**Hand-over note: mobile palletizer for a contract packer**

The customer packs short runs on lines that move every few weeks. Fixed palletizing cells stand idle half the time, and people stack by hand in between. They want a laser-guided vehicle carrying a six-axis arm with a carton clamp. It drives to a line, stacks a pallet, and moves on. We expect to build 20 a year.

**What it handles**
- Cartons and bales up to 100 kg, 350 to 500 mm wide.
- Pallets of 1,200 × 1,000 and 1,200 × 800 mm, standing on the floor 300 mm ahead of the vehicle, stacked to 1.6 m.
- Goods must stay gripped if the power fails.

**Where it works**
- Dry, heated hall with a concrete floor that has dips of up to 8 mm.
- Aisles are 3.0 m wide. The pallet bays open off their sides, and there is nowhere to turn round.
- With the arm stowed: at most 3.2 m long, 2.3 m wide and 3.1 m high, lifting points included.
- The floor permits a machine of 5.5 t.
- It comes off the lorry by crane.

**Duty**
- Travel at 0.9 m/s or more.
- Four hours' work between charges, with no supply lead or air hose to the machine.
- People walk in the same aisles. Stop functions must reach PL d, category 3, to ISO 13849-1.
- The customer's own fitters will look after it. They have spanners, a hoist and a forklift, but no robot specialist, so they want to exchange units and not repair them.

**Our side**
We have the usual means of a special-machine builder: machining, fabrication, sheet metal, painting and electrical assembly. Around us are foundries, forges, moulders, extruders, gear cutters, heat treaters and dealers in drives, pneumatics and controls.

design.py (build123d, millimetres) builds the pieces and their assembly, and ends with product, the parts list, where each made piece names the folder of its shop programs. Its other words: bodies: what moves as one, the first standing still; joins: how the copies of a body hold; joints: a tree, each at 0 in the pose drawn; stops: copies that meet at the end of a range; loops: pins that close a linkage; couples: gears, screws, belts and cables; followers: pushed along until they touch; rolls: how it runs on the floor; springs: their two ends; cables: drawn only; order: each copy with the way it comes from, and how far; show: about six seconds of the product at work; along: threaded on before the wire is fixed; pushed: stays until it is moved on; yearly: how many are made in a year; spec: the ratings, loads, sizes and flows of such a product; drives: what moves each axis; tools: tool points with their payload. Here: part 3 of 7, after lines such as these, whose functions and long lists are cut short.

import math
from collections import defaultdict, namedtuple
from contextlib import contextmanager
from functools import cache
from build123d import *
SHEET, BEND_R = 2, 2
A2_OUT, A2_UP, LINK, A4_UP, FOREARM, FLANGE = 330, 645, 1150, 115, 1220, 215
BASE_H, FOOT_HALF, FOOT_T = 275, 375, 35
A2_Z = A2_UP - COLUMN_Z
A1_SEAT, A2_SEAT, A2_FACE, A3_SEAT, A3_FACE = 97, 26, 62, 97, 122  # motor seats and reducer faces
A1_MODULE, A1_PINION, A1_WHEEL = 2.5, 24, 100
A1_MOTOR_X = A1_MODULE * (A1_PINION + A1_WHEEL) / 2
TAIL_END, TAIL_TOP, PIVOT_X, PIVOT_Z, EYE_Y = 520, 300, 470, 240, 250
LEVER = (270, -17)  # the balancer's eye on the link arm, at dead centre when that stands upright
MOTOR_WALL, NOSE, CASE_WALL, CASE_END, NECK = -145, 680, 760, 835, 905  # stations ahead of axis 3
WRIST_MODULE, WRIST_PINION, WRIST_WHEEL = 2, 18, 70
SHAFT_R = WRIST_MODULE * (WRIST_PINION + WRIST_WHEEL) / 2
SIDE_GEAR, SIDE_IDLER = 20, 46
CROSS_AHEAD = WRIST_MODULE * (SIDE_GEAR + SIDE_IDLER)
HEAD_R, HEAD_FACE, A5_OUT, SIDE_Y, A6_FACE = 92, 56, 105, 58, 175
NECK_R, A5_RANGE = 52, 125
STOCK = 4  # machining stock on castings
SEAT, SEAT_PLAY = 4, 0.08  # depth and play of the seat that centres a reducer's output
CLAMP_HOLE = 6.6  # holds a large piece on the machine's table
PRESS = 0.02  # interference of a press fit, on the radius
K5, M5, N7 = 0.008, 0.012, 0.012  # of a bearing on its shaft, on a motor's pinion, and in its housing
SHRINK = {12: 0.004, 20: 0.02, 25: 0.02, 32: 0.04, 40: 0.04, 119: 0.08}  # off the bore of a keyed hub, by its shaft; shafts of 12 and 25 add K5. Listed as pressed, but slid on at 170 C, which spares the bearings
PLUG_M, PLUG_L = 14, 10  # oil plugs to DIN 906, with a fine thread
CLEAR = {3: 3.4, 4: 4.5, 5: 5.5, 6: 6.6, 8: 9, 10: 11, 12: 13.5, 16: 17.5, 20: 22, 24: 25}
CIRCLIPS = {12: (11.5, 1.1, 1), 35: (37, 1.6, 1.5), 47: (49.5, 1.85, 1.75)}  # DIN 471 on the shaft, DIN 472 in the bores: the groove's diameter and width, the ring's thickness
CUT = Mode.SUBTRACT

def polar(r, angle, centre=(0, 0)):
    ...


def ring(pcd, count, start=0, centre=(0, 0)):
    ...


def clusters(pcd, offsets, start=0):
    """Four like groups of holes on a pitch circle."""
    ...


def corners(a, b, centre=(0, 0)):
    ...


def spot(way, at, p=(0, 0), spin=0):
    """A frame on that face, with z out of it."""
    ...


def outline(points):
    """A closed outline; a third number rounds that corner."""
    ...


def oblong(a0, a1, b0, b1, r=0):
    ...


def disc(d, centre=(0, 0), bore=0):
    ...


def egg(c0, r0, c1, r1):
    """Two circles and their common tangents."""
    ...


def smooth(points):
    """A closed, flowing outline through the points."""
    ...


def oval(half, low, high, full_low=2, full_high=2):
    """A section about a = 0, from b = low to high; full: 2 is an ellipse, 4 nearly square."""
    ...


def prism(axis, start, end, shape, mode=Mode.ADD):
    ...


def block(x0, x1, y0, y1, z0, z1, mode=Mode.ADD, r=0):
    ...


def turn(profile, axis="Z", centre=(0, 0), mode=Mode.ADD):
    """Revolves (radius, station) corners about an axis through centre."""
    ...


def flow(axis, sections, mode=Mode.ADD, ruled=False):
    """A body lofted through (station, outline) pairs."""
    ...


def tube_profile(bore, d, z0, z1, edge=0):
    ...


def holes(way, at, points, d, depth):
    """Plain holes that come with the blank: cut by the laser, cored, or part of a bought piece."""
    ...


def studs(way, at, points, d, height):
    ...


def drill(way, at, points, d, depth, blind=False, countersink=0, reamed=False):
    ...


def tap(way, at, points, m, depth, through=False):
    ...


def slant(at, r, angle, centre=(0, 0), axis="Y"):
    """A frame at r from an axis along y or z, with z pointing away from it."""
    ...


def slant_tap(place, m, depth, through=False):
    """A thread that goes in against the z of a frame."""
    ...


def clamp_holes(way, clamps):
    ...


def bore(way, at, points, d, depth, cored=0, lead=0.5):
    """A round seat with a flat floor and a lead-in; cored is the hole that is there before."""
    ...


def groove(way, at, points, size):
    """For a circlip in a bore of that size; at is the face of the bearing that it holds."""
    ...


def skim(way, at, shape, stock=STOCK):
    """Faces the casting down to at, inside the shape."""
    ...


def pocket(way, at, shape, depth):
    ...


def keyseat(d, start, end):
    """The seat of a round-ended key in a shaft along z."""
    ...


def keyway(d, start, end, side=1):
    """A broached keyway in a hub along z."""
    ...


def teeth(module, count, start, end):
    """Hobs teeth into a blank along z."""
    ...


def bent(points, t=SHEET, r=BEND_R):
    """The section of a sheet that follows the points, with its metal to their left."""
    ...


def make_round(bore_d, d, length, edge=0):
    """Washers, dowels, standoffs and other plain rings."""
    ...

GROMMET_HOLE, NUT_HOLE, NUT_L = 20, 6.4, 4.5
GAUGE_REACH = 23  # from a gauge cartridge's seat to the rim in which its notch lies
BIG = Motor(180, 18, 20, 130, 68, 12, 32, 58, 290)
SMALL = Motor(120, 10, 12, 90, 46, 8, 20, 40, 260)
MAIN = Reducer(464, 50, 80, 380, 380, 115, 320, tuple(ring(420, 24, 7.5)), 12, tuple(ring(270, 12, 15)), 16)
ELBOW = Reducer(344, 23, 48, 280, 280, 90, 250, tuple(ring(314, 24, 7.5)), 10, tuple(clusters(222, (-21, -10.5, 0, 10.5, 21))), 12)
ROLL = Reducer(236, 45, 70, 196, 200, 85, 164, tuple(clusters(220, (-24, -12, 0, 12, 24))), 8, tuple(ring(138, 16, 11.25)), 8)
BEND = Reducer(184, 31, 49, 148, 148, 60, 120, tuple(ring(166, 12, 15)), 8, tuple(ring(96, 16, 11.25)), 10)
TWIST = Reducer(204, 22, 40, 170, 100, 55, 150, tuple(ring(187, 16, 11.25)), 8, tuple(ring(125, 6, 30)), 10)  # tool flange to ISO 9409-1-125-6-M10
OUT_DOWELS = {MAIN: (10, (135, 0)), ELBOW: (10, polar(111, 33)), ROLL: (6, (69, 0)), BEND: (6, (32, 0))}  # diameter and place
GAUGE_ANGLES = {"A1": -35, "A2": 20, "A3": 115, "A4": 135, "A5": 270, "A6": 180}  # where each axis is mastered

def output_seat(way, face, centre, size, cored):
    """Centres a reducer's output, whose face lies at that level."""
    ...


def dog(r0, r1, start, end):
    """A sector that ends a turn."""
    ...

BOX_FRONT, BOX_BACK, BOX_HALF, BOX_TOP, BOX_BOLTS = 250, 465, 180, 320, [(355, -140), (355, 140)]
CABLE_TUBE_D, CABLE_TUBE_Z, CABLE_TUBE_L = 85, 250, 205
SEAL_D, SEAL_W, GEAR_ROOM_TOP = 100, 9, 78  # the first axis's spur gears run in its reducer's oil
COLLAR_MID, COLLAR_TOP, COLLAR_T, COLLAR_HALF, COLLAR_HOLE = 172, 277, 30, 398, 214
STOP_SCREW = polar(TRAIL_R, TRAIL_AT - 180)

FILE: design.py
def make_collar_post():
    with BuildPart() as post:
        top = COLLAR_MID - FOOT_T
        turn([(0, -24), (7, -24), (8, -23), (8, -5), (6.5, -5), (6.5, 0), (29, 0), (29, top), (0, top)])
        tap("+Z", top, [(0, 0)], 16, 26)
    return post.part


def make_fork_loop():
    """Drawn outward along x from the foot's edge, and up along y from its top."""
    with BuildPart() as loop:
        prism("Z", 0, 15, outline([(-45, 15), (40, 15, 14), (40, 70), (62, 70, 5), (62, 196, 12), (-100, 196), (-100, 176), (42, 176, 4), (42, 90, 4), (-45, 90)]))
        holes("+Z", 15, [(32, 43)], 36, 15)
    return loop.part


def make_fork_foot():
    with BuildPart() as foot:
        block(-70, 70, -22, 22, 0, 15, r=8)
        holes("+Z", 15, [(0, 0), (50, 0)], CLEAR[16], 15)
    return foot.part


# ---- Connection box at the back of the base
BOX_SOCKETS, PLATE_SCREWS = [(-80, 130), (10, 130), (100, 130)], corners(20, 110, (-148, 175))
BOX_SCREWS, BOX_EARTH, HOOD_SCREWS = [(BOX_BACK - 14, y) for y in (-150, 0, 150)], (155, 70), corners(30, 135, (300, 0))


def make_box_hood():
    with BuildPart() as hood:
        prism("X", BOX_FRONT, BOX_BACK, bent([(BOX_HALF, FOOT_T + 1), (BOX_HALF, BOX_TOP), (-BOX_HALF, BOX_TOP), (-BOX_HALF, FOOT_T + 1)]))
        prism("Y", -BOX_HALF, BOX_HALF, outline([(BOX_FRONT, FOOT_T), (280, FOOT_T), (280, 55), (BOX_FRONT, 85)]), CUT)
        holes("+Z", BOX_TOP, BOX_SCREWS, CLEAR[5], SHEET)
        drill("+Z", BOX_TOP, HOOD_SCREWS, NUT_HOLE, SHEET)
    return hood.part


def make_box_back():
    with BuildPart() as back:
        prism("Y", 5 - BOX_HALF, BOX_HALF - 5, bent([(335, FOOT_T), (BOX_BACK, FOOT_T), (BOX_BACK, BOX_TOP - SHEET), (BOX_BACK - 26, BOX_TOP - SHEET)]))
        holes("+Z", FOOT_T + SHEET, BOX_BOLTS, CLEAR[8], SHEET)
        holes("+X", BOX_BACK, BOX_SOCKETS, 50.4, SHEET)
        drill("+X", BOX_BACK, [*PLATE_SCREWS, BOX_EARTH], NUT_HOLE, SHEET)
        drill("+Z", BOX_TOP - SHEET, BOX_SCREWS, NUT_HOLE, SHEET)
    return back.part


def make_box_plate():
    with BuildPart() as plate:
        prism("X", BOX_BACK, BOX_BACK + SHEET, oblong(3 - BOX_HALF, -118, FOOT_T + 6, BOX_TOP - 6, 4))
        holes("+X", BOX_BACK + SHEET, PLATE_SCREWS, CLEAR[5], SHEET)
    return plate.part


@cache
def make_panel_part(hole, head, height, depth):
    """A round fitting that a nut holds in a panel: the panel's face is z = 0."""
    with BuildPart() as part:
        turn([(0, height), (head / 2, height, min(3, height / 3)), (head / 2, 0), (hole / 2, 0), (hole / 2, -12), (hole / 2 - 1, -12), (hole / 2 - 1, -depth), (0, -depth)])
    return part.part


# ================================================================ Arm: rotating column; its origin is on axis 1, at the flange
A2_AT = (-A2_OUT, A2_Z)
COLUMN_BOSSES = corners(52, 53, (-41, 152))
RDC_AT, RDC_L, RDC_W, RDC_H = (394, 50), 158, 150, 90
RDC_SCREWS = corners(62, 22, RDC_AT)
TRUNK_PLANS = [  # height, and the plan's points from the rear round the far side, the front and the near side
    (30, [(226, 0), (160, 160), (0, 226), (-200, 160), (-420, 130), (-520, 50), (-400, -40), (-190, -140), (0, -226), (160, -160)]),
    (120, [(226, 0), (160, 150), (0, 180), (-200, 160), (-440, 140), (-630, 40), (-440, -105), (-200, -190), (0, -222), (160, -156)]),
    (290, [(226, 0), (160, 130), (0, 150), (-200, 160), (-460, 150), (-690, 40), (-470, -112), (-200, -186), (0, -196), (160, -135)]),
    (510, [(226, 0), (160, 120), (0, 140), (-200, 160), (-460, 150), (-660, 40), (-460, -85), (-200, -130), (0, -130), (160, -95)])]
TAIL_ROWS = [(-60, -180, 72, 312), (154, -160, 103, 306), (400, -104, 160, TAIL_TOP + 1), (TAIL_END, -42, 195, TAIL_TOP - 8)]  # x, near side, bottom, top
TAIL_FAR, PIN_PILOT = 145, 14
LUG_Z, LUG_T, A1_PLUGS = 14, 25, [(15, -100), (15, 100)]
FLANGE_TAPS = [(x, 30) for x in (-45, -20, 5)]
# An arm under the balancer's pivot carries the loom round the outside of all that the balancer sweeps
LOOM_ARM_Z, LOOM_ARM_T, LOOM_OUT, LOOM_ARM_SCREWS = 190, 20, 485, [(PIVOT_X, 175), (PIVOT_X, 225)]
LOOM_CLAMPS = [((PIVOT_X, 385), 0), ((200, LOOM_OUT), 90), ((-130, LOOM_OUT), 90)]  # place and turn
A2_GAUGE = slant(126, MAIN.flange / 2 + GAUGE_REACH, GAUGE_ANGLES["A2"], A2_AT)
UPRIGHT_CLAMPS = [(LUG_Z + LUG_T, LUG_T, (x, s * y)) for x, y in ((124, 222), (194, 180)) for s in (1, -1)] + [(TAIL_TOP, 24, (488, y)) for y in (15, 85)]  # face, depth and place
SIDEWAYS_CLAMPS = [(A2_FACE - 7, 45, (-322, 22)), (A2_FACE - 6, 30, (-168, 195)), *[(TAIL_FAR, 26, (x, z)) for x in (402, 418) for z in (214, 234, 254)]]

def trunk_side():
    with BuildSketch() as side:
        with BuildLine():
            ThreePointArc(polar(200, 58, A2_AT), polar(200, 160, A2_AT), polar(200, 245, A2_AT))
            Polyline(polar(200, 245, A2_AT), (-230, 35), (196, 35))
            ThreePointArc((196, 35), (-20, 305), polar(200, 58, A2_AT))
        make_face()
    return side.sketch


def make_column():
    with BuildPart() as column:
        flow("Z", [(z, smooth(plan)) for z, plan in TRUNK_PLANS])
        prism("Y", -300, 300, trunk_side(), Mode.INTERSECT)
        block(-450, -200, -200, 200, A2_Z + 195, A2_Z + 210, CUT)  # a flat to stand on in the machine
        flow("X", [(x, oblong(near, TAIL_FAR, low, high, 14)) for x, near, low, high in TAIL_ROWS])
        turn([(0, -STOCK), (237, -STOCK), (236, 52, 14), (0, 56)])
        block(40, 262, -106, 106, 50, A1_SEAT + STOCK, r=20)
        prism("Y", A2_FACE - 6, 320, disc(550, A2_AT), CUT)  # room for the link arm's flange and buffer
        prism("Z", 30, 46, oblong(-260, -180, A2_FACE - 6, 200) - disc(476), CUT)  # leaves no feather edge under it
        for r, start, end in ((260, 0, 30), (278, -55, 8), (256, -101, -50)):  # the buffers meet the ends of this rib two degrees past the shoulder's limits
            prism("Y", 30, 108, Pos(A2_AT) * dog(223, r, start, end))
        prism("Y", 100, 138, Pos(A2_AT) * Rot(0, 0, GAUGE_ANGLES["A2"]) * oblong(MAIN.flange / 2 + 5, MAIN.flange / 2 + GAUGE_REACH, -15, 15))
        studs("+Y", A2_FACE - 8, [A2_AT], MAIN.output + 24, 8 + SEAT + STOCK)
        prism("Y", -260, A2_SEAT + 2, egg(A2_AT, 168, (-200, 205), 68), CUT)  # recess of the shoulder motor
        studs("-Y", A2_SEAT + 4, [A2_AT], 296, 4 + STOCK)
        prism("Z", A1_SEAT - 2, 420, outline([(-45, -156, 20), (150, -134, 200), (285, -112, 20), (285, 130, 20), (-45, 130, 20)]), CUT)  # well of the first motor
        block(A1_MOTOR_X - 92, A1_MOTOR_X + 92, -92, 92, A1_SEAT - 4, A1_SEAT + STOCK, r=16)
        prism("Y", -160, 50, outline([(-112, A1_SEAT - 2, 12), (0, A1_SEAT - 2), (0, 255), (-150, 385, 8), (-148, 290, 60), (-112, 235, 60)]), CUT)
        prism("Y", -128, 22, outline([(-295, 88, 5), (-225, 58, 15), (-156, 58, 8), (-152, A1_SEAT - 2, 8), (-100, A1_SEAT - 2), (-100, 150), (-190, 120, 40), (-295, 103, 5)]), CUT)  # core under the recess
        prism("X", -160, -100, oblong(-115, -40, 170, 240, 25), CUT)  # cable way
        prism("Z", 100, TAIL_TOP - 22, outline([(305, -104, 15), (400, -82, 100), (500, -28, 15), (500, 105, 15), (400, 130, 30), (305, 130, 15)]), CUT)
        prism("Y", -140, 0, outline([(385, 270, 8), (400, 186, 10), (495, 208, 25), (495, 270, 25)]), CUT)
        prism("X", 265, 325, oblong(-60, 130, 150, 270, 20), CUT)  # cable way
        turn([(0, -STOCK), (MAIN.pilot / 2 - STOCK, -STOCK), (MAIN.pilot / 2 - STOCK, 39, 3), (136, 40, 3), (135, GEAR_ROOM_TOP, 6), (0, GEAR_ROOM_TOP)], mode=CUT)  # gear room
        holes("-Z", 30, [(A1_MOTOR_X, 0)], 84, 75)
        holes("+Z", A1_SEAT + STOCK, [(0, 0)], CABLE_TUBE_D + 5, 30)
        holes("-Y", A2_SEAT - STOCK, [A2_AT], BIG.pilot - 2 * STOCK, 55)
        studs("+Y", 100, [(PIVOT_X, PIVOT_Z)], 84, EYE_Y - 100 + STOCK)
        block(PIVOT_X - 20, PIVOT_X + 20, 158, 242, LOOM_ARM_Z, PIVOT_Z - 25, r=8)
        studs("-Y", -170, COLUMN_BOSSES, 32, 70)
        block(318, 470, -20, 122, TAIL_TOP - 12, TAIL_TOP + STOCK, r=10)
        holes("+Z", TAIL_TOP + STOCK, [RDC_AT], 44, 30)
        for s in (1, -1):  # the near lug carries the first axis's stop screw
            prism("Z", LUG_Z, LUG_Z + LUG_T, outline([(40, s * 225), (104, s * 240, 6), (184, s * 240, 6), (218, s * 166, 6), (150, s * 160)][::-s]))
        prism("Y", -70, 10, outline([(-515, 322), (-540, 316, 4), (-540, 264, 4), (-515, 258)]))  # front boss, with its slot
        prism("X", -545, -532, oblong(-56, -4, 283, 297, 6), CUT)
        prism("Y", 10, A2_FACE - 7, outline([(-290, 76), (-352, 36, 5), (-331, 2, 5), (-225, 20), (-225, 50)]))  # braces the rib's forward end
        clamp_holes("+Z", UPRIGHT_CLAMPS)
        clamp_holes("+Y", SIDEWAYS_CLAMPS)
        skim("-Z", 0, disc(480, bore=360))
        bore("-Z", 0, [(0, 0)], MAIN.pilot, 36, MAIN.pilot - 2 * STOCK)
        bore("-Z", GEAR_ROOM_TOP, [(0, 0)], SEAL_D, SEAL_W, CABLE_TUBE_D + 5)
        tap("-Z", 0, MAIN.case_holes, MAIN.case_m, 24)
        skim("+Z", A1_SEAT, oblong(A1_MOTOR_X - 96, A1_MOTOR_X + 96, -96, 96, 12))
        bore("+Z", A1_SEAT, [(A1_MOTOR_X, 0)], BIG.pilot, 5, 84)
        for x, through in ((A1_MOTOR_X - BIG.bolt, True), (A1_MOTOR_X + BIG.bolt, False)):
            tap("+Z", A1_SEAT, [(x, -BIG.bolt), (x, BIG.bolt)], BIG.m, 20, through)
        skim("+Z", TAIL_TOP, oblong(312, 476, -28, 128, 12))
        tap("+Z", TAIL_TOP, RDC_SCREWS, 6, 12)
        tap("+Z", A1_SEAT - 2, A1_PLUGS, PLUG_M, A1_SEAT - 2 - GEAR_ROOM_TOP, through=True)
        tap("-Z", LUG_Z, [STOP_SCREW], 20, LUG_T, through=True)
        slant_tap(A2_GAUGE, 10, GAUGE_REACH - 5, through=True)
        skim("+Y", A2_FACE + SEAT, disc(MAIN.output + 30, A2_AT))
        output_seat("+Y", A2_FACE, A2_AT, MAIN, BIG.pilot - 2 * STOCK)
        drill("+Y", A2_FACE, [(A2_AT[0] + OUT_DOWELS[MAIN][1][0], A2_Z)], 10, A2_FACE - A2_SEAT, reamed=True)
        skim("-Y", A2_SEAT, disc(299, A2_AT))
        bore("+Y", A2_FACE, [A2_AT], BIG.pilot, A2_FACE - A2_SEAT, BIG.pilot - 2 * STOCK)
        drill("+Y", A2_FACE, [(A2_AT[0] + a, A2_AT[1] + b) for a, b in MAIN.out_holes], CLEAR[MAIN.out_m], A2_FACE - A2_SEAT)
        tap("-Y", A2_SEAT, corners(BIG.bolt, BIG.bolt, A2_AT), BIG.m, 20)
        skim("+Y", EYE_Y, disc(90, (PIVOT_X, PIVOT_Z)))
        drill("+Y", EYE_Y + STOCK, [(PIVOT_X, PIVOT_Z)], PIN_PILOT, 20 + STOCK)
        bore("+Y", EYE_Y, [(PIVOT_X, PIVOT_Z)], 40, 20, PIN_PILOT)
        tap("+Y", EYE_Y - 20, [(PIVOT_X, PIVOT_Z)], 16, 32)
        tap("-Y", -240, COLUMN_BOSSES, 10, 16)
        tap("-Y", -237, FLANGE_TAPS, 6, 11)
        tap("-Z", LOOM_ARM_Z, LOOM_ARM_SCREWS, 10, 18)
    return column.part


def make_loom_arm():
    x, y, half, end = PIVOT_X, LOOM_OUT, 25, LOOM_CLAMPS[-1][0][0]
    with BuildPart() as arm:
        prism("Z", 0, LOOM_ARM_T, outline([(x - half, 158, 6), (x + half, 158, 6), (x + half, y + half, 60), (end, y + half), (end, y - half), (x - half, y - half, 25)]))
        for at, spin in LOOM_CLAMPS:
            prism("Z", 0, LOOM_ARM_T, Pos(at) * Rot(0, 0, spin) * oblong(-48, 48, -14, 14, 6))
            tap("-Z", 0, [polar(r, spin, at) for r, _ in LOOM_SCREWS], 6, LOOM_ARM_T, through=True)
        drill("-Z", 0, LOOM_ARM_SCREWS, CLEAR[10], LOOM_ARM_T)
    return arm.part


def make_a1_pinion():
    return spur_gear(A1_MODULE, A1_PINION, BIG.shaft, 32)


def make_a1_centre_gear():
    return spur_gear(A1_MODULE, A1_WHEEL, 119, 28)


# ---- Box of the resolver converter, on the column's tail
RDC_LID_SCREWS = [(-50, 74), (50, 74)]
RDC_POSTS, RESOLVER_PLUGS = corners(45, 48), [(s * 66, y) for s in (-1, 1) for y in (-22, 4, 30)] + [(30, -37)]


def make_converter_tray():
    a, b = RDC_L / 2 - SHEET - 0.5, RDC_W / 2 - SHEET
    with BuildPart() as tray:
        prism("X", -a, a, bent([(-b, RDC_H - 5), (-b, 0), (b, 0), (b, RDC_H - 5)]))
        holes("+Z", SHEET, [(x - RDC_AT[0], y - RDC_AT[1]) for x, y in RDC_SCREWS], CLEAR[6], SHEET)
        holes("+Z", SHEET, [(0, 0)], 44, SHEET)
        holes("-Y", -b, [(30, 45)], 22.3, SHEET)
        drill("+Z", SHEET, RDC_POSTS, 4.2, SHEET)
        for way, y in (("-Y", -b), ("+Y", b)):
            drill(way, y, RDC_LID_SCREWS, NUT_HOLE, SHEET)
    return tray.part


def make_converter_lid():
    a, b = RDC_L / 2, RDC_W / 2
    with BuildPart() as lid:
        prism("Y", 4 - b, b - 4, bent([(a, 1), (a, RDC_H), (-a, RDC_H), (-a, 1)]))
        prism("X", 6 - a, a - 6, bent([(b, 66), (b, RDC_H), (-b, RDC_H), (-b, 66)]))
        for way, y in (("-Y", -b), ("+Y", b)):
            holes(way, y, RDC_LID_SCREWS, CLEAR[5], SHEET)
    return lid.part


def make_resolver_board():
    with BuildPart() as board:
        block(-72, 72, -56, 56, 0, 1.6)
        holes("+Z", 1.6, RDC_POSTS, 3.2, 1.6)
        holes("+Z", 1.6, [(0, 0)], 30, 1.6)
    return board.part


# ================================================================ Arm: link arm; its origin is on axis 2
LINK_LOW, LINK_HIGH = A2_FACE + MAIN.z1, A3_FACE + ELBOW.z1  # faces of its two flanges
LINK_ROWS = [  # height; middle and half width in x; near face, start of the flank and far face in y
    (20, -6, 160, 168, 215, 392), (200, -18, 152, 163, 212, 396), (335, -15, 141, 162, 224, 397), (535, -10, 131, 166, 238, 398),
    (735, -2, 123, 174, 249, 396), (880, 0, 120, 178, 250, 394), (1010, 0, 128, 182, 250, 390), (1130, 0, 138, 190, 260, 386)]
LINK_WALL = 15
LINK_EXIT_X, LINK_EXIT_Y, LINK_EXIT_Z, LINK_EXIT_SCREWS = -163, 300, LINK - 20, [(-44, 0), (44, 0)]  # the elbow's connector
LINK_LUGS = [((0, 0), 232, 225, LINK_LOW), ((0, LINK), 176, 205, LINK_HIGH)]  # lugs: hub, its radius, angle, face
LINK_CLAMPS = [(face + 8, 28, polar(r + 13, angle, hub)) for hub, r, angle, face in LINK_LUGS]
ELBOW_STOP, ELBOW_STOP_R, ENTRY_Y, ENTRY_D = 224, 197, 386, 90  # the lug that the forearm's buffers meet; the harness's way in
LINK_BACK, BACK_CLAMPS = 394, [(-12, LINK - 60), (12, LINK - 60)]


def link_section(middle, half, near, flank, far, wall=0):
    """Eight-sided: a narrow near face, two long slopes, the flanks and the far face."""
    a, y0, y1, lean = half - wall, near + wall, far - wall, 0.42 * wall
    right = [(0.42 * half - lean, y0 + 1.5, 14), (a, flank + lean, 14), (a, far - 52 - lean, 14), (half - 46 - lean, y1 - 3, 14)]
    return outline([(middle, y0), *[(middle + x, y, r) for x, y, r in right], (middle, y1), *[(middle - x, y, r) for x, y, r in right[::-1]]])


def make_link_arm():
    with BuildPart() as link:
        flow("Z", [(z, link_section(*row)) for z, *row in LINK_ROWS])
        turn([(0, LINK_LOW - STOCK), (232, LINK_LOW - STOCK), (232, 186, 10), (196, 222, 50), (150, 330, 80), (118, 384, 25), (0, 390)], "Y")
        turn([(0, LINK_HIGH - STOCK), (176, LINK_HIGH - STOCK), (176, 218, 10), (156, 250, 50), (136, 350, 50), (104, 380, 20), (0, 383)], "Y", (0, LINK))
        prism("Y", EYE_Y - 50, EYE_Y - 3, egg((130, 0), 90, LEVER, 42))  # the balancer's lever
        studs("+Y", EYE_Y - 4, [LEVER], 78, 4 + STOCK)
        for hub, r, angle, face in LINK_LUGS:
            prism("Y", face + 8, face + 36, egg(polar(r - 12, angle, hub), 24, polar(r + 12, angle, hub), 12))
        for start, inner in ((LINK_LOW + 1, 181), (LINK_HIGH + 6, 160)):
            prism("Y", start, LINK_HIGH + 40, Pos(0, LINK) * dog(inner, ELBOW_STOP_R + 20, ELBOW_STOP - 5, ELBOW_STOP + 5))
        prism("X", LINK_EXIT_X, -110, oblong(LINK_EXIT_Y - 56, LINK_EXIT_Y + 56, LINK_EXIT_Z - 40, LINK_EXIT_Z + 40, 30))
        block(-200, 200, LINK_BACK, 420, 0, LINK, CUT)  # a flat to lie on in the machine
        flow("Z", [(z, link_section(*row, LINK_WALL)) for z, *row in [(50, *LINK_ROWS[0][1:]), *LINK_ROWS[1:-1], (1100, *LINK_ROWS[-1][1:])]], CUT)
        turn([(0, LINK_LOW - STOCK), (MAIN.pilot / 2 - STOCK, LINK_LOW - STOCK), (MAIN.pilot / 2 - STOCK, 183), (172, 190, 10), (172, 225, 20), (134, 322, 60), (108, 366, 15), (0, 372)], "Y", mode=CUT)
        turn([(0, LINK_HIGH - STOCK), (ELBOW.pilot / 2 - STOCK, LINK_HIGH - STOCK), (ELBOW.pilot / 2 - STOCK, 252), (120, 340, 40), (96, 363, 12), (0, 366)], "Y", (0, LINK), CUT)
        holes("+Y", 420, [(0, 0)], ENTRY_D, 70)
        holes("-X", LINK_EXIT_X, [(LINK_EXIT_Y, LINK_EXIT_Z)], 64, 70)
        tap("-X", LINK_EXIT_X, [(LINK_EXIT_Y + y, LINK_EXIT_Z) for y, _ in LINK_EXIT_SCREWS], 6, 12)
        clamp_holes("-Y", LINK_CLAMPS)
        drill("+Y", LINK_BACK, BACK_CLAMPS, CLAMP_HOLE, 2 * LINK_WALL + 3)
        skim("-Y", LINK_LOW, disc(468, bore=360))
        bore("-Y", LINK_LOW, [(0, 0)], MAIN.pilot, 37, MAIN.pilot - 2 * STOCK)
        tap("-Y", LINK_LOW, MAIN.case_holes, MAIN.case_m, 28)
        skim("-Y", LINK_HIGH, disc(356, (0, LINK), 260))
        bore("-Y", LINK_HIGH, [(0, LINK)], ELBOW.pilot, 44, ELBOW.pilot - 2 * STOCK)
        tap("-Y", LINK_HIGH, [(a, LINK + b) for a, b in ELBOW.case_holes], ELBOW.case_m, 20)
        bore("+Y", LINK_BACK, [(0, 0)], ENTRY_D + 14, LINK_BACK - ENTRY_Y, ENTRY_D, 0)
        skim("+Y", EYE_Y, disc(84, LEVER))
        drill("+Y", EYE_Y + STOCK, [LEVER], PIN_PILOT, 20 + STOCK)
        bore("+Y", EYE_Y, [LEVER], 40, 20, PIN_PILOT)
        tap("+Y", EYE_Y - 20, [LEVER], 16, 30, through=True)
    return link.part


def make_entry_bush():
    r = ENTRY_D / 2
    with BuildPart() as bush:
        turn([(r - 8, 5, 4), (r + 5, 5), (r + 5, 0), (r + 0.3, 0), (r + 0.3, -14), (r - 1, -18), (r - 8, -18, 4)])
    return bush.part


def make_elbow_connector():
    with BuildPart() as connector:
        prism("Z", 0, 4, oblong(-54, 54, -36, 36, 30))
        turn(tube_profile(0, 60, -35, 8, 2))
        holes("+Z", 4, LINK_EXIT_SCREWS, CLEAR[6], 4)
    return connector.part


STOP_FROM, STOP_TO, STOP_T = 90, 165, 40
STOP_SCREWS = [p for p in MAIN.case_holes if STOP_FROM < math.degrees(math.atan2(p[1], p[0])) < STOP_TO]
STOP_BUFFERS = [Rot(0, 0, angle) * spot(way, 0, (238, STOP_T / 2)) for angle, way in ((STOP_FROM, "-Y"), (STOP_TO, "+Y"))]


def make_stop_block():
    """Held by five screws of the shoulder's ring; each end carries a buffer."""
    middle = (STOP_FROM + STOP_TO) / 2
    with BuildPart() as stop:
        prism("Z", 0, STOP_T, dog(196, 262, STOP_FROM, STOP_TO))
        prism("Z", 0, STOP_T, outline([polar(264, STOP_FROM + 8), polar(320, middle), polar(264, STOP_TO - 8), (*polar(226, middle), 300)]), CUT)
        drill("+Z", STOP_T, STOP_SCREWS, CLEAR[12], STOP_T)
        for place in STOP_BUFFERS:
            slant_tap(place, 8, 14)
    return stop.part


def make_buffer():
    with BuildPart() as buffer:
        turn([(0, -12), (4, -12), (4, 0), (20, 0), (20, 30, 8), (0, 30)])
    return buffer.part


# ---- Balancer; the barrel's eye is at the origin and the rod leaves along +x
BALANCER_L = math.dist((PIVOT_X + A2_OUT, PIVOT_Z - A2_Z), LEVER)
EYE_W, BALANCER_PIN, PIN_COLLAR = 44, 39.96, 6
PIN_END = PIN_COLLAR + EYE_W + 0.4


def make_balancer_barrel():
    with BuildPart() as barrel:
        turn(tube_profile(40.1, 76, -EYE_W / 2, EYE_W / 2, 1))
        block(25, 70, -25, 25, -18, 18)
        turn([(0, 62), (46, 62, 6), (46, 465, 4), (18.05, 465), (18.05, 445), (35, 445), (35, 79), (0, 79)], "X")
        block(90, 140, -30, 30, 40, 62)
        turn([(0, 85), (45, 85, 30), (45, 380, 40), (0, 380)], "X", (0, 100))  # accumulator
    return barrel.part


def make_balancer_rod():
    with BuildPart() as rod:
        turn(tube_profile(40.1, 72, -EYE_W / 2, EYE_W / 2, 1))
        turn([(0, -30), (18, -30), (18, 110 - BALANCER_L), (34.95, 110 - BALANCER_L), (34.95, 84 - BALANCER_L), (0, 84 - BALANCER_L)], "X")
    return rod.part


def make_balancer_pin():  # its screw clamps the collar to the boss with 110 kN, which holds 1.3 kNm against the eye's 0.7
    r = BALANCER_PIN / 2
    with BuildPart() as pin:
        turn([(8.75, -19.5), (r - 0.5, -19.5), (r, -19), (r, 0), (36, 0), (36, PIN_COLLAR), (r, PIN_COLLAR), (r, PIN_END - 0.5), (r - 0.5, PIN_END), (8.75, PIN_END)])
    return pin.part


# ================================================================ Arm: forearm; its origin is on axis 3, and it points along -x
FOREARM_ROWS = [(-NOSE - SEAT - STOCK, 123, -8, 238, 2, 2), (-520, 120, -5, 235, 2, 2), (-380, 119, -4, 234, 2, 2), (-240, 122, -2, 234, 2.1, 2.3), (-110, 126, 4, 238, 2.3, 2.8),
                (10, 128, 30, 248, 2.8, 4), (-MOTOR_WALL + STOCK, 129, 108, 245, 6, 6)]  # x, half width, bottom, top, fullness below and above
FOREARM_WALL = 10
SHAFT_SPOTS = [polar(SHAFT_R, 45), polar(SHAFT_R, 135)]  # the shafts of axes 4 and 5, seen from the front
TOOL_WAY, ELBOW_CLAMP, LOAD_PADS = (-320, 105), (0, 190), ((-269, 272), (112, 274))
LYING_CLAMPS, STANDING_CLAMPS = [(125, 32, p) for p in corners(25, 14, (-200, 86))], [(8, 16, (y, -160)) for y in (41, 57, 73, 89)]
ARM_BOSSES, BOSS_Y = [(-436, 108), (-273, 110)], -132
NOSE_SCREWS = clusters(182, (-17, 17))
NOSE_SEAT, NOSE_DOWEL = 230, (0, -100)
RIB_FROM, RIB_TO, RIB_Y = 90, 143, 166  # the rib on the far flank; its buffers meet the link arm's lug two degrees past the elbow's limits
ELBOW_BUFFERS = [Rot(0, -angle, 0) * spot(way, 0, (ELBOW_STOP_R, 149)) for angle, way in ((RIB_FROM, "-Z"), (RIB_TO, "+Z"))]
A3_GAUGE = slant(155, ELBOW.flange / 2 + GAUGE_REACH, GAUGE_ANGLES["A3"])
LOOM_AT, LOOM_Z, LOOM_SCREWS = (-250, 70), -6, [(-38, 0), (38, 0)]
REEL_AT, REEL_Y, REEL_SCREWS = (-520, A4_UP), 126, [(0, -22), (0, 22)]
REEL_D, REEL_W, REEL_X = 210, 55, -560
across_nose = lambda points: [(-a, A4_UP + b) for a, b in points]


def make_forearm():
    wall = FOREARM_WALL
    with BuildPart() as forearm:
        flow("X", [(x, oval(*row)) for x, *row in FOREARM_ROWS])
        prism("Y", A3_FACE - 4, 200, disc(310), CUT)
        turn([(0, 12), (142, 12, 8), (148, A3_FACE - 16), (136, A3_FACE - 14), (135, A3_FACE + SEAT + STOCK), (0, A3_FACE + SEAT + STOCK)], "Y")
        block(-8, 8, 30, 100, -172, -135, r=3)  # fin
        prism("Y", 108, RIB_Y, dog(177, 192, RIB_FROM, RIB_TO))
        prism("Y", 108, RIB_Y, Rot(0, 0, GAUGE_ANGLES["A3"]) * oblong(180, ELBOW.flange / 2 + GAUGE_REACH, -12, 12))
        for start in (RIB_FROM, RIB_TO - 8):
            prism("Y", 108, RIB_Y, dog(177, ELBOW_STOP_R + 18, start, start + 8))
        prism("Z", LOOM_Z, 40, Pos(LOOM_AT) * oblong(-48, 48, -11, 11, 10))
        prism("Y", 108, REEL_Y, Pos(REEL_AT) * oblong(-14, 14, -34, 34, 13))
        for x, top in LOAD_PADS:  # pads for supplementary loads
            block(x - 34, x + 34, -30, 30, 228, top, r=8)
        studs("-Y", BOSS_Y + 27, ARM_BOSSES, 30, 27)
        inner = [(25 - NOSE, *FOREARM_ROWS[0][1:]), *FOREARM_ROWS[1:-1], (-MOTOR_WALL - 25, 129, 96, 246, 5.5, 5.5)]
        with BuildPart(mode=CUT):
            flow("X", [(x, oval(half - wall, low + wall, high - wall, *full)) for x, half, low, high, *full in inner])
            prism("Y", A3_FACE - 4 - wall, 200, disc(310 + 2 * wall), CUT)
        prism("Y", 70, A3_FACE, disc(276))  # wall between the elbow's motor and reducer
        turn([(0, -140), (142, -140), (142, 11.5), (127, 12.5), (126, A3_SEAT + 2, 2), (0, A3_SEAT + 2)], "Y", mode=CUT)
        studs("-Y", A3_SEAT + 4, [(0, 0)], 243, 4 + STOCK)
        holes("+Y", 140, [TOOL_WAY], 34, 50)  # way of the gripper's lines
        studs("-Y", BOSS_Y + 20, [ELBOW_CLAMP], 26, 20)
        prism("Y", -140, -60, outline([(-272, 50, 12), (-60, 20), (-60, 116), (-235, 114, 15)]), CUT)  # cable window
        holes("+Y", A3_FACE + SEAT + STOCK, [(0, 0)], BIG.pilot - 2 * STOCK, 45)
        holes("-X", -NOSE - SEAT - STOCK, across_nose([(0, 0)]), 162, 36)
        holes("-X", -NOSE - SEAT - STOCK, across_nose(SHAFT_SPOTS), 42, 36)
        holes("+X", STOCK - MOTOR_WALL, across_nose(SHAFT_SPOTS), SMALL.pilot - 2 * STOCK, 32)
        clamp_holes("+X", STANDING_CLAMPS)
        clamp_holes("+Y", LYING_CLAMPS)
        tap("-Y", BOSS_Y, [ELBOW_CLAMP], 6, 10)
        tap("-Z", LOOM_Z, [(LOOM_AT[0] + x, LOOM_AT[1]) for x, _ in LOOM_SCREWS], 6, 12)
        tap("+Y", REEL_Y, [(REEL_AT[0], REEL_AT[1] + z) for _, z in REEL_SCREWS], 6, 12)
        slant_tap(A3_GAUGE, 10, GAUGE_REACH - 4, through=True)
        for place in ELBOW_BUFFERS:
            slant_tap(place, 8, 14)
        skim("-X", -NOSE - SEAT, disc(250, (0, A4_UP)))
        bore("-X", -NOSE - SEAT, [(0, A4_UP)], NOSE_SEAT + SEAT_PLAY, SEAT, 162)
        drill("-X", -NOSE, across_nose([NOSE_DOWEL]), 10, 13, blind=True, reamed=True)
        tap("-X", -NOSE, across_nose(NOSE_SCREWS), 10, 25, through=True)
        skim("+X", -MOTOR_WALL, oblong(-132, 132, 104, 248))
        bore("+X", -MOTOR_WALL, across_nose(SHAFT_SPOTS), SMALL.pilot, 25, SMALL.pilot - 2 * STOCK)
        tap("+X", -MOTOR_WALL, [p for c in across_nose(SHAFT_SPOTS) for p in corners(SMALL.bolt, SMALL.bolt, c)], SMALL.m, 16)
        skim("+Y", A3_FACE + SEAT, disc(290))
        output_seat("+Y", A3_FACE, (0, 0), ELBOW, BIG.pilot - 2 * STOCK)
        drill("+Y", A3_FACE, [(x, -z) for x, z in [OUT_DOWELS[ELBOW][1]]], 10, A3_FACE - A3_SEAT, reamed=True)
        skim("-Y", A3_SEAT, disc(246))
        bore("+Y", A3_FACE, [(0, 0)], BIG.pilot, A3_FACE - A3_SEAT, BIG.pilot - 2 * STOCK)
        drill("+Y", A3_FACE, ELBOW.out_holes, CLEAR[ELBOW.out_m], A3_FACE - A3_SEAT)
        tap("-Y", A3_SEAT, corners(BIG.bolt, BIG.bolt), BIG.m, A3_FACE - A3_SEAT, through=True)
        tap("-Y", BOSS_Y, ARM_BOSSES, 8, 10)
    return forearm.part


SEGMENT_T = 8


def make_clamp_segment():
    with BuildPart() as segment:
        prism("Z", 0, SEGMENT_T, disc(243) & oblong(BIG.flange / 2 + 2, 130, -52, 52))
        drill("+Z", SEGMENT_T, ELBOW.out_holes[:5], CLEAR[ELBOW.out_m], SEGMENT_T)
    return segment.part


def make_loom_clamp():
    """The loom passes along y."""
    with BuildPart() as clamp:
        prism("Y", -10, 10, outline([(46, 0), (46, 6), (31, 6), (31, 58, 20), (-31, 58, 20), (-31, 6), (-46, 6), (-46, 0), (-27, 0), (-27, 54, 16), (27, 54, 16), (27, 0)]))
        holes("+Z", 6, LOOM_SCREWS, CLEAR[6], 6)
    return clamp.part


def make_hose_reel():
    with BuildPart() as reel:
        turn(tube_profile(0, REEL_D, 0, REEL_W, 4), centre=(REEL_X - REEL_AT[0], 0))
        holes("+Z", REEL_W, REEL_SCREWS, 12, REEL_W - 6)
        holes("+Z", 6, REEL_SCREWS, CLEAR[6], 6)
    return reel.part


def make_cable_clamp():
    """Its screw is at the origin; the leads pass below it, along x."""
    with BuildPart() as clamp:
        prism("X", -10, 10, outline([(12, 0), (12, 8, 3), (-10, 8), (-10, 34, 8), (-48, 34, 8), (-48, 0), (-44, 0), (-44, 30, 4), (-14, 30, 4), (-14, 0)]))
        holes("+Z", 8, [(0, 0)], CLEAR[6], 8)
    return clamp.part


# ---- Wrist drive, along z, with the forearm's stations
SLEEVE_BORE_L, SLEEVE_GRIP, SET_SCREW, NEEDLE_SEAT, SHAFT_D, SHAFT_WALL, SHAFT_LEAD = 37, 25, 17, 15.97, 30, 2.5, 0.3
REDUCING_AT, REDUCING_D, REDUCING_L, REDUCING_SEAL, REDUCING_STEP, REDUCING_SLIDE = NOSE + 7, 35, 58, NOSE + 9, 34, 12.02
SHAFT_FROM, SHAFT_TO = MOTOR_WALL + 6 + SLEEVE_BORE_L, NOSE - SLEEVE_BORE_L
SHIM, THRUST_T, END_PLAY = 0.5, 1.5, 0.05  # shims, thrust washers and the pinion's spacer are chosen to give each bevel pair its marked mounting distance
TUBE_FROM, TUBE_TO, CENTRE_FROM, CENTRE_TO = CASE_WALL - 12, FOREARM - 28 - END_PLAY, NOSE + SMALL.reach + 2, FOREARM - 15
CLIP_AT = TUBE_FROM - END_PLAY - THRUST_T
CASE_PLUGS = [(way, -122.2, (0, CASE_WALL + 16)) for way in ("-X", "-Y")]  # to fill and to drain
A5_HUB, A4_WHEEL_AT, WHEEL_FACE = 4, 792, 20
A5_WHEEL_AT = CASE_WALL + A5_HUB
A6_MOTOR_BOLTS = ring(2 * math.hypot(SMALL.bolt, SMALL.bolt), 4)


def make_gear_case():
    with BuildPart() as case:
        turn([(19, REDUCING_SEAL + 7), (23.5, REDUCING_SEAL + 7), (23.5, NOSE + 4.5), (24, NOSE + 4), (SMALL.pilot / 2, NOSE + 4), (SMALL.pilot / 2, NOSE), (NOSE_SEAT / 2 - 0.5, NOSE), (NOSE_SEAT / 2, NOSE + 0.5),
              (NOSE_SEAT / 2, NOSE + SEAT + 0.3), (123, NOSE + SEAT + 0.3), (123, CASE_WALL), (119, CASE_END), (ROLL.pilot / 2 + 0.5, CASE_END),
              (ROLL.pilot / 2, CASE_END - 0.5), (ROLL.pilot / 2, CASE_WALL), (24.5, CASE_WALL), (23.51, CASE_WALL - 1), (23.51, TUBE_FROM - 1), (19, TUBE_FROM - 1)])  # the tube's rear bearing floats
        bore("+Z", CASE_END, SHAFT_SPOTS, 46, CASE_END - CASE_WALL, lead=0)
        bore("+Z", CASE_WALL, SHAFT_SPOTS, 42 - N7, 12)
        bore("-Z", NOSE, SHAFT_SPOTS, 42 - N7, 12)
        bore("-Z", NOSE + 12, SHAFT_SPOTS, 30, 8)
        drill("+Z", CASE_WALL - 12, SHAFT_SPOTS, 25, CASE_WALL - NOSE - 32)
        drill("-Z", NOSE, [NOSE_DOWEL], 10, 13, blind=True, reamed=True)
        drill("+Z", CASE_WALL, NOSE_SCREWS, CLEAR[10], CASE_WALL - NOSE)
        tap("+Z", CASE_END, ROLL.case_holes, ROLL.case_m, 18)
        tap("-Z", NOSE, A6_MOTOR_BOLTS, SMALL.m, 16)
        for way, at, p in CASE_PLUGS:
            tap(way, at - 0.5, [p], PLUG_M, 24, through=True)
    return case.part


def pinion_shaft(wheel_at):
    start, r, tip = SHAFT_TO + 2, 10 + M5 / 2, WRIST_MODULE * (WRIST_PINION + 2) / 2
    with BuildPart() as shaft:
        turn([(0, start), (r - 0.5, start), (r, start + 0.5), (r, CASE_WALL), (12.5, CASE_WALL), (12.5, wheel_at - 1), (tip, wheel_at - 1), (tip, wheel_at + WHEEL_FACE + 1), (0, wheel_at + WHEEL_FACE + 1)])
        teeth(WRIST_MODULE, WRIST_PINION, wheel_at - 1, wheel_at + WHEEL_FACE + 1)
        keyseat(20, start + 3, start + 28)
    return shaft.part


def make_a4_pinion():
    return pinion_shaft(A4_WHEEL_AT)


def make_a5_pinion():
    return pinion_shaft(A5_WHEEL_AT)


def spur_gear(module, count, bore_d, width, keyed=True, hub=0):
    r, tip = (bore_d - (SHRINK[bore_d] if keyed else N7)) / 2, module * (count + 2) / 2
    boss = [(bore_d / 2 + 3.5, -hub), (bore_d / 2 + 3.5, 0)] if hub else []
    with BuildPart() as gear:
        turn([(r + 0.3, -hub), *boss, (tip, 0), (tip, width), (r + 0.3, width), (r, width - 0.3), (r, 0.3 - hub)])
        teeth(module, count, 0, width)
        if keyed:
            keyway(bore_d, -hub, width)
    return gear.part


def make_a4_wheel():
    return spur_gear(WRIST_MODULE, WRIST_WHEEL, 40, WHEEL_FACE)


def make_a5_wheel():  # its hub meets the tube's rear bearing
    return spur_gear(WRIST_MODULE, WRIST_WHEEL, 25, WHEEL_FACE, hub=A5_HUB)


def make_coupling_sleeve():  # pressed onto a connecting shaft; at a motor, the shaft slides in and takes no set screw
    r, grip, end = 10, SHAFT_D / 2 - PRESS, SLEEVE_BORE_L + SLEEVE_GRIP
    with BuildPart() as sleeve:
        turn([(r + 0.5, 0), (14, 0), (14, 2), (18, 2), (18, end), (grip + 0.5, end), (grip, end - 0.5), (grip, SLEEVE_BORE_L), (r, SLEEVE_BORE_L), (r, 0.5)])
        keyway(20, 0, SLEEVE_BORE_L)
        tap("+Y", 18, [(0, SET_SCREW)], 6, 9, through=True)
    return sleeve.part

def make_reducing_sleeve():  # the sixth motor's shaft to the centre shaft, which slides in it; a seal runs on it
    wide, narrow, r = 10 - SHRINK[20] / 2, REDUCING_SLIDE / 2, REDUCING_D / 2
    with BuildPart() as sleeve:
        turn([(wide + 0.5, 0), (r - 0.5, 0), (r, 0.5), (r, REDUCING_L - 4), (r - 1.5, REDUCING_L), (narrow + 1, REDUCING_L), (narrow, REDUCING_L - 1), (narrow, REDUCING_STEP), (wide, REDUCING_STEP), (wide, 0.5)])
        keyway(20, 0, 31, side=-1)
        keyway(12, 0, REDUCING_L)
    return sleeve.part


def make_connecting_shaft():  # a tube, which first whirls at 8000 rpm against the motors' 5700
    return make_round(SHAFT_D - 2 * SHAFT_WALL, SHAFT_D, SHAFT_TO - SHAFT_FROM)


def make_a5_tube():
    length = TUBE_TO - TUBE_FROM
    with BuildPart() as tube:
        turn(tube_profile(15, 25 + K5, 0, length, SHAFT_LEAD))
        drill("-Z", 0, [(0, 0)], NEEDLE_SEAT, 11, blind=True, reamed=True)
        drill("+Z", length, [(0, 0)], NEEDLE_SEAT, 11, blind=True, reamed=True)
        keyseat(25, 17, 35)
        keyseat(25, length - 30, length - 12)
    return tube.part


def make_centre_shaft():
    length = CENTRE_TO - CENTRE_FROM
    with BuildPart() as shaft:
        turn(tube_profile(0, 12 + K5, 0, length, SHAFT_LEAD))
        d, width, _ = CIRCLIPS[12]
        turn(tube_profile(d, 13, CLIP_AT - CENTRE_FROM - width, CLIP_AT - CENTRE_FROM), mode=CUT)
        keyseat(12, 1, 21)
        keyseat(12, length - 11, length - 1)
    return shaft.part


def make_pinion_spacer():  # from the bevel pinion to the tube's front bearing
    return make_round(25.1, 32, TUBE_BEARING_X - PINION_BACK)


# ================================================================ Arm: wrist; its origin is the wrist's centre
NECK_X, TUBE_BEARING_X, PINION_BACK, MITRE_BACK, WHEEL_BACK = FOREARM - NECK, 84, 60, 27 - SHIM, 44 - SHIM
A4_GAUGE, A5_GAUGE = ("-X", NECK_X + 5 - GAUGE_REACH, polar(92, 180 - GAUGE_ANGLES["A4"])), ("-Z", -BEND.flange / 2 - GAUGE_REACH, (0, -68))
WRIST_PLUGS, SWING_PLUGS, LID_PLUG = [("+Z", HEAD_R, (0, -20)), ("-Z", -HEAD_R, (0, -20))], [("+Z", 102, (-143, 0)), ("-Z", -102, (-143, 0))], (-CROSS_AHEAD / 2, 30)
CROSS_BEARING_Y, SIDE_GEAR_Y, SIDE_GEAR_W, SIDE_FLOOR, SIDE_TOP = 45, 80, 14, 76, 96
SWIVEL_D, SWIVEL_TOP, SWIVEL_TRACK, SWIVEL_SEAL = 45, 73, (50, 8), (62, 7)  # the boss on which the side case turns: a shaft seal on a hardened ring, and behind it in the oil a bearing
HOOD_Y, COVER_Y, COVER_RIM, COVER_H, LID_T = -57, -128, 6, 20, 12
SCREW_WELL_D, SCREW_WELL_H = 116, 11  # takes the heads of the fifth reducer's screws, under the cover
COVER_SCREWS = clusters(194, (-8, 8), 90)[:2] + clusters(194, (-8, 8), 90)[4:6]
SIDE_BOLTS = [(-148, 42), (-148, -42), (-116, 44), (-116, -44)]
SIDE_LID_SCREWS = [(-8, 39), (-8, -39)]
# The gripper's lines lie in a conduit, which the reel keeps taut through two guides on the neck and two on the swing body, all on the far side.
# The fourth axis lays it round the forearm's nose, the sixth round the tool spool; over the fifth it bends in a plane that neither link reaches
CONDUIT_D, GUIDE_PLATE_T, GUIDE_ARM_T, GUIDE_HIGH = 21, 10, 20, 24
GUIDE_SEAT, NECK_GUIDES, SWING_GUIDES = SIDE_TOP + LID_T + GUIDE_PLATE_T, [(330, 0), (125, 0)], [(-125, 0), (-212, 0)]
NECK_PAD, NECK_SCREWS = 60, [(180, 0), (230, 0)]


def make_wrist_housing():
    with BuildPart() as housing:
        turn([(0, 30), (NECK_R, 30), (NECK_R, NECK_X - 18, 6), (87, NECK_X - 18, 1), (88, NECK_X + SEAT + STOCK), (0, NECK_X + SEAT + STOCK)], "X")
        studs("+X", A4_GAUGE[1], [A4_GAUGE[2]], 20, 17)
        turn([(0, -HEAD_FACE - STOCK), (HEAD_R, -HEAD_FACE - STOCK), (HEAD_R, 8, 40), (62, 54, 10), (27, 55), (26, SWIVEL_TOP + STOCK), (0, SWIVEL_TOP + STOCK)], "Y")
        studs("+Y", NECK_R - 4, NECK_SCREWS, 22, NECK_PAD + STOCK + 4 - NECK_R)  # for the guide arm
        turn([(0, -HEAD_FACE - STOCK), (BEND.pilot / 2 - STOCK, -HEAD_FACE - STOCK), (BEND.pilot / 2 - STOCK, -46), (74, -40), (74, 8, 20), (54, 41, 5), (0, 41)], "Y", mode=CUT)
        turn([(0, 40), (21, 40), (21, 100), (38, 120), (38, NECK_X + SEAT + STOCK), (0, NECK_X + SEAT + STOCK)], "X", mode=CUT)
        skim("+X", NECK_X + SEAT, disc(180, bore=50))
        output_seat("+X", NECK_X, (0, 0), ROLL, 76)
        drill("+X", NECK_X, [(-OUT_DOWELS[ROLL][1][0], 0)], 6, 18, reamed=True)
        tap(*A4_GAUGE[:2], [A4_GAUGE[2]], 10, 23, through=True)
        for way, at, p in WRIST_PLUGS:
            tap(way, at, [p], PLUG_M, 20, through=True)
        drill("+X", NECK_X, ROLL.out_holes, CLEAR[ROLL.out_m], 18)
        bore("+X", 120, [(0, 0)], 47 - N7, 120 - TUBE_BEARING_X, 42, 0)  # the cored cone leads the bearing in
        groove("+X", TUBE_BEARING_X + 12, [(0, 0)], 47)
        skim("-Y", -HEAD_FACE, disc(190, bore=130))
        bore("-Y", -HEAD_FACE, [(0, 0)], BEND.pilot, 12, BEND.pilot - 2 * STOCK)
        tap("-Y", -HEAD_FACE, BEND.case_holes, BEND.case_m, 14)
        skim("+Y", SWIVEL_TOP, disc(56))
        skim("+Y", SIDE_Y, disc(92, bore=SWIVEL_D), SWIVEL_TOP + STOCK - SIDE_Y)
        skim("+Y", NECK_PAD, oblong(NECK_SCREWS[0][0] - 22, NECK_SCREWS[1][0] + 22, -18, 18))
        tap("+Y", NECK_PAD, NECK_SCREWS, 8, 14)
        bore("+Y", SWIVEL_TOP, [(0, 0)], 35 - N7, SWIVEL_TOP - CROSS_BEARING_Y)
        groove("+Y", CROSS_BEARING_Y + 16, [(0, 0)], 35)
        drill("+Y", CROSS_BEARING_Y, [(0, 0)], 21, 6)
    return housing.part


def make_swing_body():
    with BuildPart() as swing:
        turn([(0, -95), (74, -95, 12), (100, -135, 40), (103, -160), (103, -A6_FACE - STOCK), (0, -A6_FACE - STOCK)], "X")
        block(-161, -90, SIDE_Y + STOCK, 120, -120, 120, CUT)
        block(-158, -96, 20, SIDE_Y + STOCK, -54, 54)
        turn([(0, HOOD_Y), (105, HOOD_Y, 3), (106, COVER_Y - STOCK), (0, COVER_Y - STOCK)], "Y")
        prism("Y", -104, HOOD_Y, outline([(-40, -95), (-40, 95), (-135, 52, 20), (-135, -52, 20)]))
        studs("+Z", A5_GAUGE[1], [A5_GAUGE[2]], 20, 15)
        turn([(0, 70), (95, 70), (95, -A5_OUT - 3, 3), (68, -A5_OUT - 3), (67, SEAT + STOCK - A5_OUT), (0, SEAT + STOCK - A5_OUT)], "Y", mode=CUT)
        for s in (1, -1):  # room for the neck at both ends of the fifth axis's range
            extrude(Rot(0, s * A5_RANGE + 90, 0) * disc(2 * NECK_R + 3), 200, mode=CUT)
        prism("X", -A6_FACE - STOCK, -104, disc(TWIST.pilot - 2 * STOCK) & oblong(-60, 35, -60, 60), CUT)
        holes("-X", -A6_FACE - STOCK, [(0, 0)], TWIST.pilot - 2 * STOCK, 18)
        holes("-Y", COVER_Y - STOCK, [(0, 0)], SCREW_WELL_D - 2 * STOCK, SCREW_WELL_H)  # cored, so that the hub is as thick as the disc round it
        skim("-X", -A6_FACE, disc(210, bore=80))
        bore("-X", -A6_FACE, [(0, 0)], TWIST.pilot, 16, TWIST.pilot - 2 * STOCK)
        for through in (False, True):
            tap("-X", -A6_FACE, [p for p in TWIST.case_holes if (p[0] > SIDE_Y) == through], TWIST.case_m, 14, through)
        skim("+Y", SIDE_Y, oblong(-161, -90, -110, 110))
        bore("+Y", SIDE_Y, [(-CROSS_AHEAD, 0)], 35 - N7, SIDE_Y - CROSS_BEARING_Y)
        drill("+Y", CROSS_BEARING_Y, [(-CROSS_AHEAD, 0)], 21, 11)
        tap("+Y", SIDE_Y, SIDE_BOLTS, 6, 12)
        skim("+Y", SEAT - A5_OUT, disc(138))
        output_seat("+Y", -A5_OUT, (0, 0), BEND, 0)
        drill("-Y", COVER_Y + SCREW_WELL_H, [OUT_DOWELS[BEND][1]], 6, 12, reamed=True)
        tap(*A5_GAUGE[:2], [A5_GAUGE[2]], 10, GAUGE_REACH - 2, through=True)
        for way, at, p in SWING_PLUGS:
            drill(way, at, [p], 10, 58)
            tap(way, at, [p], PLUG_M, 14)
        skim("-Y", COVER_Y, disc(216))
        bore("-Y", COVER_Y, [(0, 0)], SCREW_WELL_D, SCREW_WELL_H, lead=0)
        drill("-Y", COVER_Y + SCREW_WELL_H, BEND.out_holes, CLEAR[BEND.out_m], 12)
        tap("-Y", COVER_Y, COVER_SCREWS, 5, 10)
    return swing.part


def make_wrist_cover():
    with BuildPart() as cover:
        turn([(0, 0), (105, 0), (105, COVER_RIM - 1), (104, COVER_RIM), (90, COVER_RIM), (58, COVER_H, 90), (0, COVER_H)])
        drill("+Z", COVER_RIM, COVER_SCREWS, CLEAR[5], COVER_RIM)
        drill("+Z", COVER_H, [(15, -20)], 20, 1.5, blind=True)  # round recess
    return cover.part


def side_case_outline():
    return outline([(-160, -54, 12), (-40, -56, 100), (36, -40, 30), (36, 40, 30), (-40, 56, 100), (-160, 54, 12)])


def make_side_case():  # holds the sixth axis's spur gears, on the far side
    with BuildPart() as case:
        prism("Z", SIDE_Y, SIDE_TOP, side_case_outline())
        pocket("+Z", SIDE_TOP, egg((-CROSS_AHEAD / 2, 0), 50, (-CROSS_AHEAD, 0), 24) + egg((-CROSS_AHEAD / 2, 0), 50, (0, 0), 26), SIDE_TOP - SIDE_FLOOR)
        bore("-Z", SIDE_Y, [(0, 0)], SWIVEL_SEAL[0], SWIVEL_SEAL[1] + 0.5)
        bore("-Z", SIDE_Y + SWIVEL_SEAL[1] + 0.5, [(0, 0)], 58 - N7, SWIVEL_TOP - SIDE_Y - SWIVEL_SEAL[1], lead=0)
        bore("-Z", SIDE_Y, [(-CROSS_AHEAD, 0)], 35.1, 3)
        drill("+Z", SIDE_FLOOR, [(0, 0), (-CROSS_AHEAD, 0)], 20, SIDE_FLOOR - SIDE_Y)
        drill("+Z", SIDE_FLOOR, [(-CROSS_AHEAD / 2, 0)], 12, SIDE_FLOOR - SIDE_Y, reamed=True)
        drill("+Z", SIDE_TOP, SIDE_BOLTS, CLEAR[6], SIDE_TOP - SIDE_Y)
        tap("+Z", SIDE_TOP, SIDE_LID_SCREWS, 6, 12)
    return case.part


def make_side_lid():
    with BuildPart() as lid:
        prism("Z", 0, LID_T, side_case_outline())
        bore("-Z", 0, [(0, 0), (-CROSS_AHEAD, 0)], 28 - N7, 8)
        bore("-Z", 8, [(0, 0), (-CROSS_AHEAD, 0)], 22, 1, lead=0)
        drill("-Z", 0, SIDE_BOLTS + SIDE_LID_SCREWS, CLEAR[6], LID_T)
        tap("+Z", LID_T, [LID_PLUG], PLUG_M, LID_T, through=True)
    return lid.part


def make_seal_track():  # also the shoulder of the side case's bearing
    return make_round(SWIVEL_D + 0.05, *SWIVEL_TRACK, 0.5)


def make_guide_arm():
    (rear, _), (front, _) = NECK_GUIDES
    (near, _), (far, _) = NECK_SCREWS
    wing = GUIDE_SEAT - 15
    with BuildPart() as arm:
        prism("Z", -GUIDE_ARM_T / 2, GUIDE_ARM_T / 2, outline([(near - 15, NECK_PAD), (far + 15, NECK_PAD), (far + 45, wing, 15), (rear + 14, wing), (rear + 14, GUIDE_SEAT),
                                                              (front - 14, GUIDE_SEAT), (front - 14, wing), (near - 15, wing, 15)]))
        drill("+Y", GUIDE_SEAT, NECK_SCREWS, CLEAR[8], GUIDE_SEAT - NECK_PAD)
        tap("+Y", GUIDE_SEAT, NECK_GUIDES, 8, GUIDE_SEAT - wing, through=True)
    return arm.part


def make_guide_plate():  # under the side lid's four long screws
    half = [(-106, 53, 8), (-158, 53, 8), (-175, 18, 20), (SWING_GUIDES[1][0] - 14, 14, 8)]
    with BuildPart() as plate:
        prism("Z", 0, GUIDE_PLATE_T, outline(half + [(x, -y, r) for x, y, r in half[::-1]]))
        drill("+Z", GUIDE_PLATE_T, SIDE_BOLTS, CLEAR[6], GUIDE_PLATE_T)
        tap("+Z", GUIDE_PLATE_T, SWING_GUIDES, 8, GUIDE_PLATE_T, through=True)
    return plate.part


def make_conduit_guide():
    """A ring with two trumpet mouths, on a stud; the conduit slides along x. Its insert tilts on a ball"""
    r = CONDUIT_D / 2 + 1
    with BuildPart() as guide:
        turn([(0, -10), (4, -10), (4, 0), (9, 0), (9, 5), (0, 5)])
        turn([(r + 6, -14), (22, -14, 2), (22, 14, 2), (r + 6, 14), (r, 6, 12), (r, -6, 12)], "X", (0, GUIDE_HIGH))
    return guide.part


def make_cross_shaft():
    end, r, seat = SIDE_TOP + 8, 6 + K5 / 2, 7.5 + K5 / 2
    with BuildPart() as shaft:
        turn([(0, 15), (r - 0.3, 15), (r, 15.3), (r, 27), (9.5, 27), (9.5, CROSS_BEARING_Y), (seat, CROSS_BEARING_Y), (seat, SIDE_GEAR_Y), (r, SIDE_GEAR_Y), (r, end - 0.3), (r - 0.3, end), (0, end)])
        keyseat(12, 16, 26)
        keyseat(12, SIDE_GEAR_Y + 2, SIDE_GEAR_Y + 12)
    return shaft.part


def make_side_gear():
    return spur_gear(WRIST_MODULE, SIDE_GEAR, 12, SIDE_GEAR_W)


def make_idler_gear():
    return spur_gear(WRIST_MODULE, SIDE_IDLER, 28, SIDE_GEAR_W, keyed=False)


def make_idler_pin():
    r, journal, seat = 6 + PRESS, 6 + K5 / 2, SIDE_GEAR_Y + 3
    with BuildPart() as pin:
        turn([(0, SIDE_Y + 0.5), (r - 0.5, SIDE_Y + 0.5), (r, SIDE_Y + 1), (r, SIDE_FLOOR), (8.4, SIDE_FLOOR), (8.4, seat), (journal, seat), (journal, seat + 9.5), (journal - 0.5, seat + 10), (0, seat + 10)])
    return pin.part
